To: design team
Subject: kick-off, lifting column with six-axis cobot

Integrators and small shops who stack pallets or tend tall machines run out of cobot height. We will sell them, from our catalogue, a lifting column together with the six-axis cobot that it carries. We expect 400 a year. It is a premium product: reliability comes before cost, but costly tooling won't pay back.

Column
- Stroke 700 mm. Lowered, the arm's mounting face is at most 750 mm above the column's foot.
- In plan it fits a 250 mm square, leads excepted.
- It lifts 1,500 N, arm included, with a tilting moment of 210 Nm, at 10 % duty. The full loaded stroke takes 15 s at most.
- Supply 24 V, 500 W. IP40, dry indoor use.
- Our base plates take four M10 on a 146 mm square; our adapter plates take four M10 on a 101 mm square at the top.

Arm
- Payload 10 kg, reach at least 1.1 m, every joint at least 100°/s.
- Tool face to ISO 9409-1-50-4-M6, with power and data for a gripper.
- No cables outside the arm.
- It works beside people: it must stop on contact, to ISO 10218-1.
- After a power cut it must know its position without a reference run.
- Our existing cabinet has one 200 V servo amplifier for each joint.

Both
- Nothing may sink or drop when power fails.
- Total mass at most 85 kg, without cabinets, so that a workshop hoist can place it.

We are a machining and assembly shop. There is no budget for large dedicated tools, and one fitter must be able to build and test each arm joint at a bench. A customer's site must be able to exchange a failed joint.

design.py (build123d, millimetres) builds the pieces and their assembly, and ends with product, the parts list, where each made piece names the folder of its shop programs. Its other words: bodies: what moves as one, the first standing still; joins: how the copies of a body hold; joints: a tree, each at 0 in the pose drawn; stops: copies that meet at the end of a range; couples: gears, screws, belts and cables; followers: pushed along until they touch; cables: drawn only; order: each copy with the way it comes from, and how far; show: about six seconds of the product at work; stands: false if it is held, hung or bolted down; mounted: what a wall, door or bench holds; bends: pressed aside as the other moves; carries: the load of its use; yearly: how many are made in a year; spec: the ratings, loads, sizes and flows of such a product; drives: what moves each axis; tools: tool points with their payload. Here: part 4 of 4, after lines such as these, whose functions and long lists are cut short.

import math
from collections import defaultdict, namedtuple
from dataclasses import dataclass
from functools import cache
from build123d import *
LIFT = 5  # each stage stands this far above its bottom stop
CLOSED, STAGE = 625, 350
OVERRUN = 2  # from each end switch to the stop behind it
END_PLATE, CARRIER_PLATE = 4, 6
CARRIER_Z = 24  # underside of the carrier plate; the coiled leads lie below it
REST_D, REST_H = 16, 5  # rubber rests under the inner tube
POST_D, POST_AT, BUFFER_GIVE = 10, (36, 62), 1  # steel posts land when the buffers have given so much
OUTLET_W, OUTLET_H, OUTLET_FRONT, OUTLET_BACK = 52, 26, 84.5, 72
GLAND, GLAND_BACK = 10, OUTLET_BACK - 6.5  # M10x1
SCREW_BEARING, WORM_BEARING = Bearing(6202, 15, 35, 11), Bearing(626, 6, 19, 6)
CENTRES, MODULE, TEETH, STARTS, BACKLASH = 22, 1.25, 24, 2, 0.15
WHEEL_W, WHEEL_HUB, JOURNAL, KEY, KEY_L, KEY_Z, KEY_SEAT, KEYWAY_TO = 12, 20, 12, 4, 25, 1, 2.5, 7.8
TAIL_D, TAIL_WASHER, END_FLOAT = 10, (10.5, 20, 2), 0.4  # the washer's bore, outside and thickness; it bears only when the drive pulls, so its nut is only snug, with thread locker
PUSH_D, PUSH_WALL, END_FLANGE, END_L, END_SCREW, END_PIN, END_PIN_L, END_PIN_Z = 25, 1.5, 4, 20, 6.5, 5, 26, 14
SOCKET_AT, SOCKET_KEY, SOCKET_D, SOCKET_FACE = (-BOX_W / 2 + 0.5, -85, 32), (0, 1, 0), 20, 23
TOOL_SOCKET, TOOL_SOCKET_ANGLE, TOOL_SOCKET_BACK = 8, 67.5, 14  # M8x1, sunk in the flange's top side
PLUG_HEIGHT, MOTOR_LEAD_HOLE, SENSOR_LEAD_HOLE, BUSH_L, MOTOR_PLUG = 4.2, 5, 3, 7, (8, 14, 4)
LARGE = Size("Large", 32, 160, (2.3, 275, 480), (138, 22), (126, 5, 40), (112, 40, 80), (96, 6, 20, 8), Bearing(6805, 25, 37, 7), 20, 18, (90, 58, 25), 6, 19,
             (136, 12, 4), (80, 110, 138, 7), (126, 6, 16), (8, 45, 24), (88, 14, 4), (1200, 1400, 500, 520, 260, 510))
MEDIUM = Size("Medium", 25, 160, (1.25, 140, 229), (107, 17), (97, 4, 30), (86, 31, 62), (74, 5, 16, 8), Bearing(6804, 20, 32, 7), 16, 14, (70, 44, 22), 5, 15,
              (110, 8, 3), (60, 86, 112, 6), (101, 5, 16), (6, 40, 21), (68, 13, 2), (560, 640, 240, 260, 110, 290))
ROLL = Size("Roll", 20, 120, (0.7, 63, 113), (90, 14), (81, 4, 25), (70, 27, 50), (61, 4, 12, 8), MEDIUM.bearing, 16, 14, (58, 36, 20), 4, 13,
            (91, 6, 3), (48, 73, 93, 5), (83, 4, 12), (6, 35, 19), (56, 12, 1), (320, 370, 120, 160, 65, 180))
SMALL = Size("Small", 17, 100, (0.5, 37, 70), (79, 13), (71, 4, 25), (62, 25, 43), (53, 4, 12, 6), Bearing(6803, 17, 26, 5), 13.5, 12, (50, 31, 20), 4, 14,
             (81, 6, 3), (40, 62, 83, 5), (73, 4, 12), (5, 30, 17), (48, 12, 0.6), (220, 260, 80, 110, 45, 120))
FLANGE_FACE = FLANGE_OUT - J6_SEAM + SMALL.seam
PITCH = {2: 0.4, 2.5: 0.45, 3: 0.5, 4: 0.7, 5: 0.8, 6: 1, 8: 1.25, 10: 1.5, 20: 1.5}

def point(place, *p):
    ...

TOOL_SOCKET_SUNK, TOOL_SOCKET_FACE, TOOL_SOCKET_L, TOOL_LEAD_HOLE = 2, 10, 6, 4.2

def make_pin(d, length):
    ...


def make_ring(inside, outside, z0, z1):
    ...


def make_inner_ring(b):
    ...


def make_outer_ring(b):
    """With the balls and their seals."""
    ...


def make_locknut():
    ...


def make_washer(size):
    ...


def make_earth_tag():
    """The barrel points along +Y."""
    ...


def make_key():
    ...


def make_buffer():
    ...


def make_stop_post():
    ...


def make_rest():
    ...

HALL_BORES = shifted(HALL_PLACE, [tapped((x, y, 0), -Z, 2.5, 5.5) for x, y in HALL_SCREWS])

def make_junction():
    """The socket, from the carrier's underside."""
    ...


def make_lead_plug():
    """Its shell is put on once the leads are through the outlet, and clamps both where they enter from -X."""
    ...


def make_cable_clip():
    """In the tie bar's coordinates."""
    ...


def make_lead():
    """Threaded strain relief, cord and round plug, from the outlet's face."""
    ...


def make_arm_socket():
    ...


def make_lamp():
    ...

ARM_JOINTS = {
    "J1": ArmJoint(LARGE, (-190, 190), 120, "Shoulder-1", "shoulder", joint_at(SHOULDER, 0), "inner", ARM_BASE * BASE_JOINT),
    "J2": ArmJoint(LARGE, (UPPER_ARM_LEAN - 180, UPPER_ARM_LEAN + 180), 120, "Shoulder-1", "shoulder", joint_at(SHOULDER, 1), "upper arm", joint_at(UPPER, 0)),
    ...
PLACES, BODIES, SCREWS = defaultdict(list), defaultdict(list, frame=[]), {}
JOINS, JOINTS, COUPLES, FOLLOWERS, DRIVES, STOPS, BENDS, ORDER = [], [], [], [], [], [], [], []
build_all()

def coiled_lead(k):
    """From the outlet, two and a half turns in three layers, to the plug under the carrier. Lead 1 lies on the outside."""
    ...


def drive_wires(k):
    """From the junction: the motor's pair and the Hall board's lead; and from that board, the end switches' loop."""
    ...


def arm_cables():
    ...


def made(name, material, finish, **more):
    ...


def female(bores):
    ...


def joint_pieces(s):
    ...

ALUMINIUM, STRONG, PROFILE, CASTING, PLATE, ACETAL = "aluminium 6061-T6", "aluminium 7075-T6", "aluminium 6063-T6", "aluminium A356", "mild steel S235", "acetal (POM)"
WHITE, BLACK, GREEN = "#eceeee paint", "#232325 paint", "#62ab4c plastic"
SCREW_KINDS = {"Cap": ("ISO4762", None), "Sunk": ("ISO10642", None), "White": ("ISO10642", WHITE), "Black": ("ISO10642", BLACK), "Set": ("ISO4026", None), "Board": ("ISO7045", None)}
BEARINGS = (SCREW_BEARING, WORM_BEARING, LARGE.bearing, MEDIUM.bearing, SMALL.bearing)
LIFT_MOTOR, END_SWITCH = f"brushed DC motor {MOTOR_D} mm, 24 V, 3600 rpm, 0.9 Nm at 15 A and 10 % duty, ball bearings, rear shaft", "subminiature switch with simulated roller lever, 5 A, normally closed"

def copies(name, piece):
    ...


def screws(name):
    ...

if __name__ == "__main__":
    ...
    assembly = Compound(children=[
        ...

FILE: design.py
        *copies("Lead junction", make_junction()),  # Lead junction
        *copies("Lead", make_lead()),  # Lead
        *copies("Arm socket", make_arm_socket()),  # Arm socket
        *copies("Buffer", make_buffer()),  # Buffer
        *copies("Lead bush", make_ring(4.2, MOTOR_LEAD_HOLE - 0.05, 0, BUSH_L)),  # Lead bush
        *copies("Key", make_key()),  # Key
        *copies("Rest", make_rest()),  # Rest
        *copies("Lamp", make_lamp()),  # Lamp
        *copies("Stop post", make_stop_post()),  # Stop post
        *copies("Lead plug", make_lead_plug()),  # Lead plug
        *copies("Cable clip", make_cable_clip()),  # Cable clip
        *copies("Tail washer", make_washer(TAIL_WASHER)),  # Tail washer
        *copies("Locknut", make_locknut()),  # Locknut
        *copies("Earth tag", make_earth_tag()),  # Earth tag
        *copies("Cross pin", make_pin(END_PIN, END_PIN_L)),  # Cross pin
        *copies("Arm pin", make_pin(8, 20)),  # Arm pin
        *copies("Bearing 6202 inner ring", make_inner_ring(SCREW_BEARING)),  # Bearing 6202 inner ring
        *copies("Bearing 6202 outer ring", make_outer_ring(SCREW_BEARING)),  # Bearing 6202 outer ring
        *copies("Bearing 626 inner ring", make_inner_ring(WORM_BEARING)),  # Bearing 626 inner ring
        *copies("Bearing 626 outer ring", make_outer_ring(WORM_BEARING)),  # Bearing 626 outer ring
        *copies("Bearing 6805 inner ring", make_inner_ring(LARGE.bearing)),  # Bearing 6805 inner ring
        *copies("Bearing 6805 outer ring", make_outer_ring(LARGE.bearing)),  # Bearing 6805 outer ring
        *copies("Bearing 6804 inner ring", make_inner_ring(MEDIUM.bearing)),  # Bearing 6804 inner ring
        *copies("Bearing 6804 outer ring", make_outer_ring(MEDIUM.bearing)),  # Bearing 6804 outer ring
        *copies("Bearing 6803 inner ring", make_inner_ring(SMALL.bearing)),  # Bearing 6803 inner ring
        *copies("Bearing 6803 outer ring", make_outer_ring(SMALL.bearing)),  # Bearing 6803 outer ring
        *screws("Pad adjuster"),  # Pad adjuster
        *screws("Black screw M3x10"),  # Black screw M3x10
        *screws("Cap screw M2x6"),  # Cap screw M2x6
        *screws("Set screw M4x5"),  # Set screw M4x5
        *screws("Board screw M2.5x6"),  # Board screw M2.5x6
        *screws("Cap screw M4x70"),  # Cap screw M4x70
        *screws("Set screw M4x6"),  # Set screw M4x6
        *screws("Set screw M4x8"),  # Set screw M4x8
        *screws("Sunk screw M4x30"),  # Sunk screw M4x30
        *screws("Sunk screw M5x16"),  # Sunk screw M5x16
        *screws("Cap screw M2x12"),  # Cap screw M2x12
        *screws("Cap screw M5x16"),  # Cap screw M5x16
        *screws("Cap screw M3x12"),  # Cap screw M3x12
        *screws("Sunk screw M3x10"),  # Sunk screw M3x10
        *screws("Sunk screw M4x12"),  # Sunk screw M4x12
        *screws("Sunk screw M10x40"),  # Sunk screw M10x40
        *screws("Cap screw M3x16"),  # Cap screw M3x16
        *screws("Board screw M2.5x16"),  # Board screw M2.5x16
        *screws("Cap screw M5x40"),  # Cap screw M5x40
        *screws("Cap screw M6x20"),  # Cap screw M6x20
        *screws("Cap screw M5x20"),  # Cap screw M5x20
        *screws("Cap screw M4x8"),  # Cap screw M4x8
        *screws("Arm bolt"),  # Arm bolt
        *screws("Cap screw M6x16"),  # Cap screw M6x16
        *screws("Cap screw M8x45"),  # Cap screw M8x45
        *screws("White screw M5x16"),  # White screw M5x16
        *screws("Cap screw M4x30"),  # Cap screw M4x30
        *screws("Cap screw M6x40"),  # Cap screw M6x40
        *screws("Cap screw M4x25"),  # Cap screw M4x25
        *screws("Cap screw M4x12"),  # Cap screw M4x12
        *screws("Cap screw M6x35"),  # Cap screw M6x35
        *screws("Cap screw M5x30"),  # Cap screw M5x30
    ])

product = {
    "name": "Lifting column with six-axis cobot",
    "yearly": 400,
    "pieces": {
        **made("Outer tube", PROFILE, "aluminium"), **made("Middle tube", PROFILE, "aluminium"), **made("Inner tube", PROFILE, "aluminium"),
        **made("Outer collar", "ABS", "black plastic"), **made("Middle collar", "ABS", "black plastic"), **made("Cable outlet", "PA12", "black plastic"),
        **made("Mouth pad", ACETAL, "white plastic"), **made("Foot pad", ACETAL, "white plastic"), **made("Plug", "TPE", "white plastic"),
        **made("Mouth corner pad", ACETAL, "white plastic"), **made("Foot corner pad", ACETAL, "white plastic"), **made("Pad backing", "spring steel", "steel"),
        **made("Foot plate", PLATE, "blackened steel"), **made("Head plate", PLATE, "zinc steel"), **made("Top plate", ALUMINIUM, "aluminium"),
        **made("Carrier plate", "structural steel S355", "zinc steel"), **made("Bridge", PLATE, "zinc steel"), **made("Tie bar", PLATE, "zinc steel"),
        **made("Gear housing", ALUMINIUM, "aluminium"), **made("Gear lid", ALUMINIUM, "aluminium"),
        **made("Worm", "alloy steel 42CrMo4", "steel"), **made("Friction disc", "alloy steel 42CrMo4", "steel"), **made("Lead screw", "steel C45", "steel"),
        **made("Brake hub", "phosphor bronze", "bronze"), **made("Brake spring", "spring steel", "steel", flexible=True),
        **made("Drive nut", ACETAL, "white plastic"), **made("Backup nut", "phosphor bronze", "bronze"), **made("Tip guide", ACETAL, "white plastic"),
        **made("Push tube", PLATE, "zinc steel"), **made("Tube end", "free-cutting steel 11SMnPb30", "zinc steel"),
        **made("Hall board", "FR4", "#1f6b3a plastic"), **made("Joint board", "FR4", "#1f6b3a plastic"),
        **made("Arm base", CASTING, BLACK), **made("Shoulder", CASTING, WHITE), **made("Upper arm", CASTING, WHITE), **made("Arm head", CASTING, WHITE),
        **made("Elbow", CASTING, WHITE), **made("Forearm", CASTING, WHITE), **made("Wrist", CASTING, WHITE), **made("Tool flange", ALUMINIUM, BLACK),
        **made("Base ring", "ABS", GREEN), **made("Forearm ring", "ABS", GREEN), **made("Wrist ring", "ABS", GREEN), **made("Lamp lens", "PA12", "#6fcf3c plastic"),
        **joint_pieces(LARGE), **joint_pieces(MEDIUM), **joint_pieces(ROLL), **joint_pieces(SMALL), **made("Cable anchor", "PA12", "white plastic"),
        **made("Upper arm cap", "PA12", WHITE), **made("Elbow cap", "PA12", WHITE), **made("Forearm cap", "PA12", WHITE), **made("Wrist cap", "PA12", WHITE),
        **made("Flange cap", "PA12", BLACK),
        "Lift motor": {"bought": LIFT_MOTOR, "material": "steel", "finish": "zinc steel", "grams": 1450, "threads": female(HALL_BORES)},
        "Lift motor shaft": {"bought": LIFT_MOTOR, "material": "steel", "finish": "steel", "grams": 20},
        "Hall magnet": {"bought": "ferrite ring magnet 20 x 6 x 3, two poles", "material": "ferrite", "finish": "dark grey plastic", "grams": 4},
        "End switch": {"bought": END_SWITCH, "material": "PBT-GF30", "finish": "black plastic", "grams": 2},
        "End switch lever": {"bought": END_SWITCH, "material": "stainless steel 304", "finish": "steel", "grams": 0.2},
        "Worm wheel": {"bought": f"throated worm wheel, module {MODULE}, {TEETH} teeth, for two starts, bore {JOURNAL} with keyway", "material": "phosphor bronze", "finish": "bronze", "grams": 90},
        "Lead junction": {"bought": "keyed flange socket, 4 x 16 A and 10 signal poles", "material": "PA6", "finish": "white plastic", "grams": 10},
        "Lead plug": {"bought": "keyed angle plug with cord clamp, 4 x 16 A and 10 signal poles", "material": "PA6", "finish": "black plastic", "grams": 14},
        "Cable clip": {"bought": "screw-on cable clip for 5.5 mm", "material": "PA6", "finish": "white plastic", "grams": 0.4},
        "Stop post": {"bought": f"steel spacer {POST_D} x {CARRIER_Z - END_PLATE - BUFFER_GIVE} with M4 stud", "material": "steel", "finish": "zinc steel", "grams": 12,
                      "threads": [{"male": True, "d": 4, "pitch": PITCH[4], "from": [0, 0, 0], "to": [0, 0, CARRIER_PLATE]}]},
        "Lead": {"bought": "PUR motor supply cord, 2 x 1.5 and 5 x 0.14 mm2, with M10 gland and 8-pole DIN plug, 24 V 15 A", "material": "TPU", "finish": "#55565a plastic", "grams": 35,
                 "threads": [{"male": True, "d": GLAND, "pitch": 1, "from": [0, 0, 0], "to": [0, 0, GLAND_BACK - OUTLET_FRONT]}]},
        "Arm socket": {"bought": "keyed round panel socket M20, 31 poles, 250 V 5 A, crimp contacts that are pushed in from behind", "material": "brass", "finish": "blackened steel", "grams": 30,
                       "threads": [{"male": True, "d": SOCKET_D, "pitch": PITCH[SOCKET_D], "from": [0, 0, 0], "to": [0, 0, -9]}]},
        "Tool socket": {"bought": "keyed round panel socket M8, 4 poles, 30 V 3 A, with a short lead and plug", "material": "brass", "finish": "blackened steel", "grams": 2,
                        "threads": [{"male": True, "d": TOOL_SOCKET, "pitch": 1, "from": [0, 0, 0], "to": [0, 0, -TOOL_SOCKET_L]}]},
        "Motor plug": {"bought": "keyed round connector pair, 3 poles and earth, 250 V 5 A", "material": "PA6", "finish": "black plastic", "grams": 3},
        "Buffer": {"bought": "rubber buffer 20 x 20 with M4 stud", "material": "rubber NR", "finish": "black rubber", "grams": 10,
                   "threads": [{"male": True, "d": 4, "pitch": PITCH[4], "from": [0, 0, 0], "to": [0, 0, CARRIER_PLATE]}]},
        "Lead bush": {"bought": f"insulating bush {MOTOR_LEAD_HOLE} x 4.2 x {BUSH_L}", "material": "PA6", "finish": "white plastic", "grams": 0.1},
        "Key": {"bought": f"parallel key DIN 6885 A {KEY}x{KEY}x{KEY_L}", "material": "steel", "finish": "steel", "grams": 3},
        "Rest": {"bought": f"FOOT {REST_D}x{REST_H}"}, "Lamp": {"bought": "LED 5", "finish": "green plastic"},
        "Tail washer": {"bought": "ISO7089 M10"}, "Locknut": {"bought": "ISO4035 M10x1"},
        "Earth tag": {"bought": "crimp ring terminal M4 for the earth wire", "material": "copper", "finish": "tin", "grams": 0.6},
        "Cross pin": {"bought": f"ISO2338 {END_PIN}x{END_PIN_L}"}, "Arm pin": {"bought": "ISO2338 8x20"},
        **{name: {"bought": name.replace("Dowel", "ISO2338")} for name in PLACES if name.startswith("Dowel")},
        **{f"Bearing {b.number} {ring} ring": {"bought": f"BEARING {b.number}"} for b in BEARINGS for ring in ("inner", "outer")},
        **{name: {"bought": f"{SCREW_KINDS[kind][0]} M{d}x{length}", **({"finish": SCREW_KINDS[kind][1]} if SCREW_KINDS[kind][1] else {})}
           for name, (kind, d, length) in SCREWS.items()},
    },
    "bodies": dict(BODIES),
    "joins": JOINS,
    "joints": JOINTS,
    "couples": COUPLES,
    "followers": FOLLOWERS,
    "drives": DRIVES,
    "stops": STOPS,
    "bends": BENDS,
    "tools": [{"on": "Tool flange-1", "at": list(point(ARM_JOINTS["J6"].output_at, 0, 0, FLANGE_FACE)), "payload_kg": 10}],
    # Both controllers stand in cabinets of their own, with the mains fuses, the motors' current limits and the stop circuit's two relays.
    # Column, each of the two leads:
    #   24 V, 11.4 A (limited to 15 A, and to 500 W for both leads) from one channel of the control unit: two pins of the DIN plug for each pole, the lead's two 1.5 mm2 cores
    #   (1 V lost), plug and junction, red and black wires, lift motor.
    #   5 V, 30 mA from the control unit: the lead's thin cores, junction, grey lead, Hall board J1. Hall A, Hall B and the limit signal return on them.
    #   Hall board J2: blue wires, out through the two normally closed end switches in series, and back.
    # Arm, from the socket in its base:
    #   200 V three-phase from one servo amplifier for each joint: orange cable (4 x 0.5 mm2, for torsion), motor plug, stator.
    #   Rated and peak: 2.6 and 4.6 A at J1 and J2, 2.1 and 3.5 A at J3, 0.9 and 1.7 A at J4, 0.5 and 1 A at J5 and J6.
    #   Violet bus, six cores, from joint board to joint board (J1 in, J2 out), with an RS-485 pair and two rails:
    #   24 V, 1 A, always on: each board, its encoder (J5, grey lead) and its reducer's torque sensor (J6, brown lead), which gives the contact stop;
    #   the lamp (second board, J4, green and white wires); and 0.7 A for a gripper, with the RS-485 pair, from the last board to the tool socket.
    #   24 V, 0.75 A, through both stop relays: the six brakes (J3, black pair). A stop cuts this rail and the 200 V, whatever the boards do,
    #   and the encoders count on.
    #   Earth: yellow wire from the socket to its own screw in the base; each orange cable's fourth core (0.08 ohm at most) ends under a screw of its motor housing.
    "cables": [coiled_lead(1), coiled_lead(2), *drive_wires(1), *drive_wires(2), *arm_cables()],
    "order": ORDER,
    "show": [
        {"move": {"J1": -55, "J2": 75, "J3": -15, "J5": -55}, "seconds": 1.4},
        {"move": {"J2": 45, "J3": 10, "J5": -60, "J6": 90}, "seconds": 0.8},
        {"move": {"stage 1": OVERRUN + STAGE - LIFT, "stage 2": OVERRUN + STAGE - LIFT, "J1": 60, "J4": 45}, "seconds": 2.4},
        {"move": {"J2": 70, "J3": 15, "J4": 0, "J5": -75, "J6": -90}, "seconds": 1},
        {"move": {"stage 1": 0, "stage 2": 0, "J1": 0, "J2": 0, "J3": 0, "J5": 0, "J6": 0}, "seconds": 2.4},
    ],
    "carries": [{"on": ["Top plate-1"], "newtons": 1100}],  # with the arm's own weight, the rated 1,500 N
    "stands": False,
    "mounted": ["Foot plate-1", "Outer tube-1"],
    "spec": {"grams": 74400,  # column 33.1 kg, top plate 1.3 kg, arm 40 kg
             "volts": 24, "watts": 500, "ip": 40,  # the column's; the arm's motors take 200 V
             "mates": [["Outer tube-1", "holes 146"], ["Inner tube-1", "holes 101"], ["Tool flange-1", "PCD 50"]]},
}
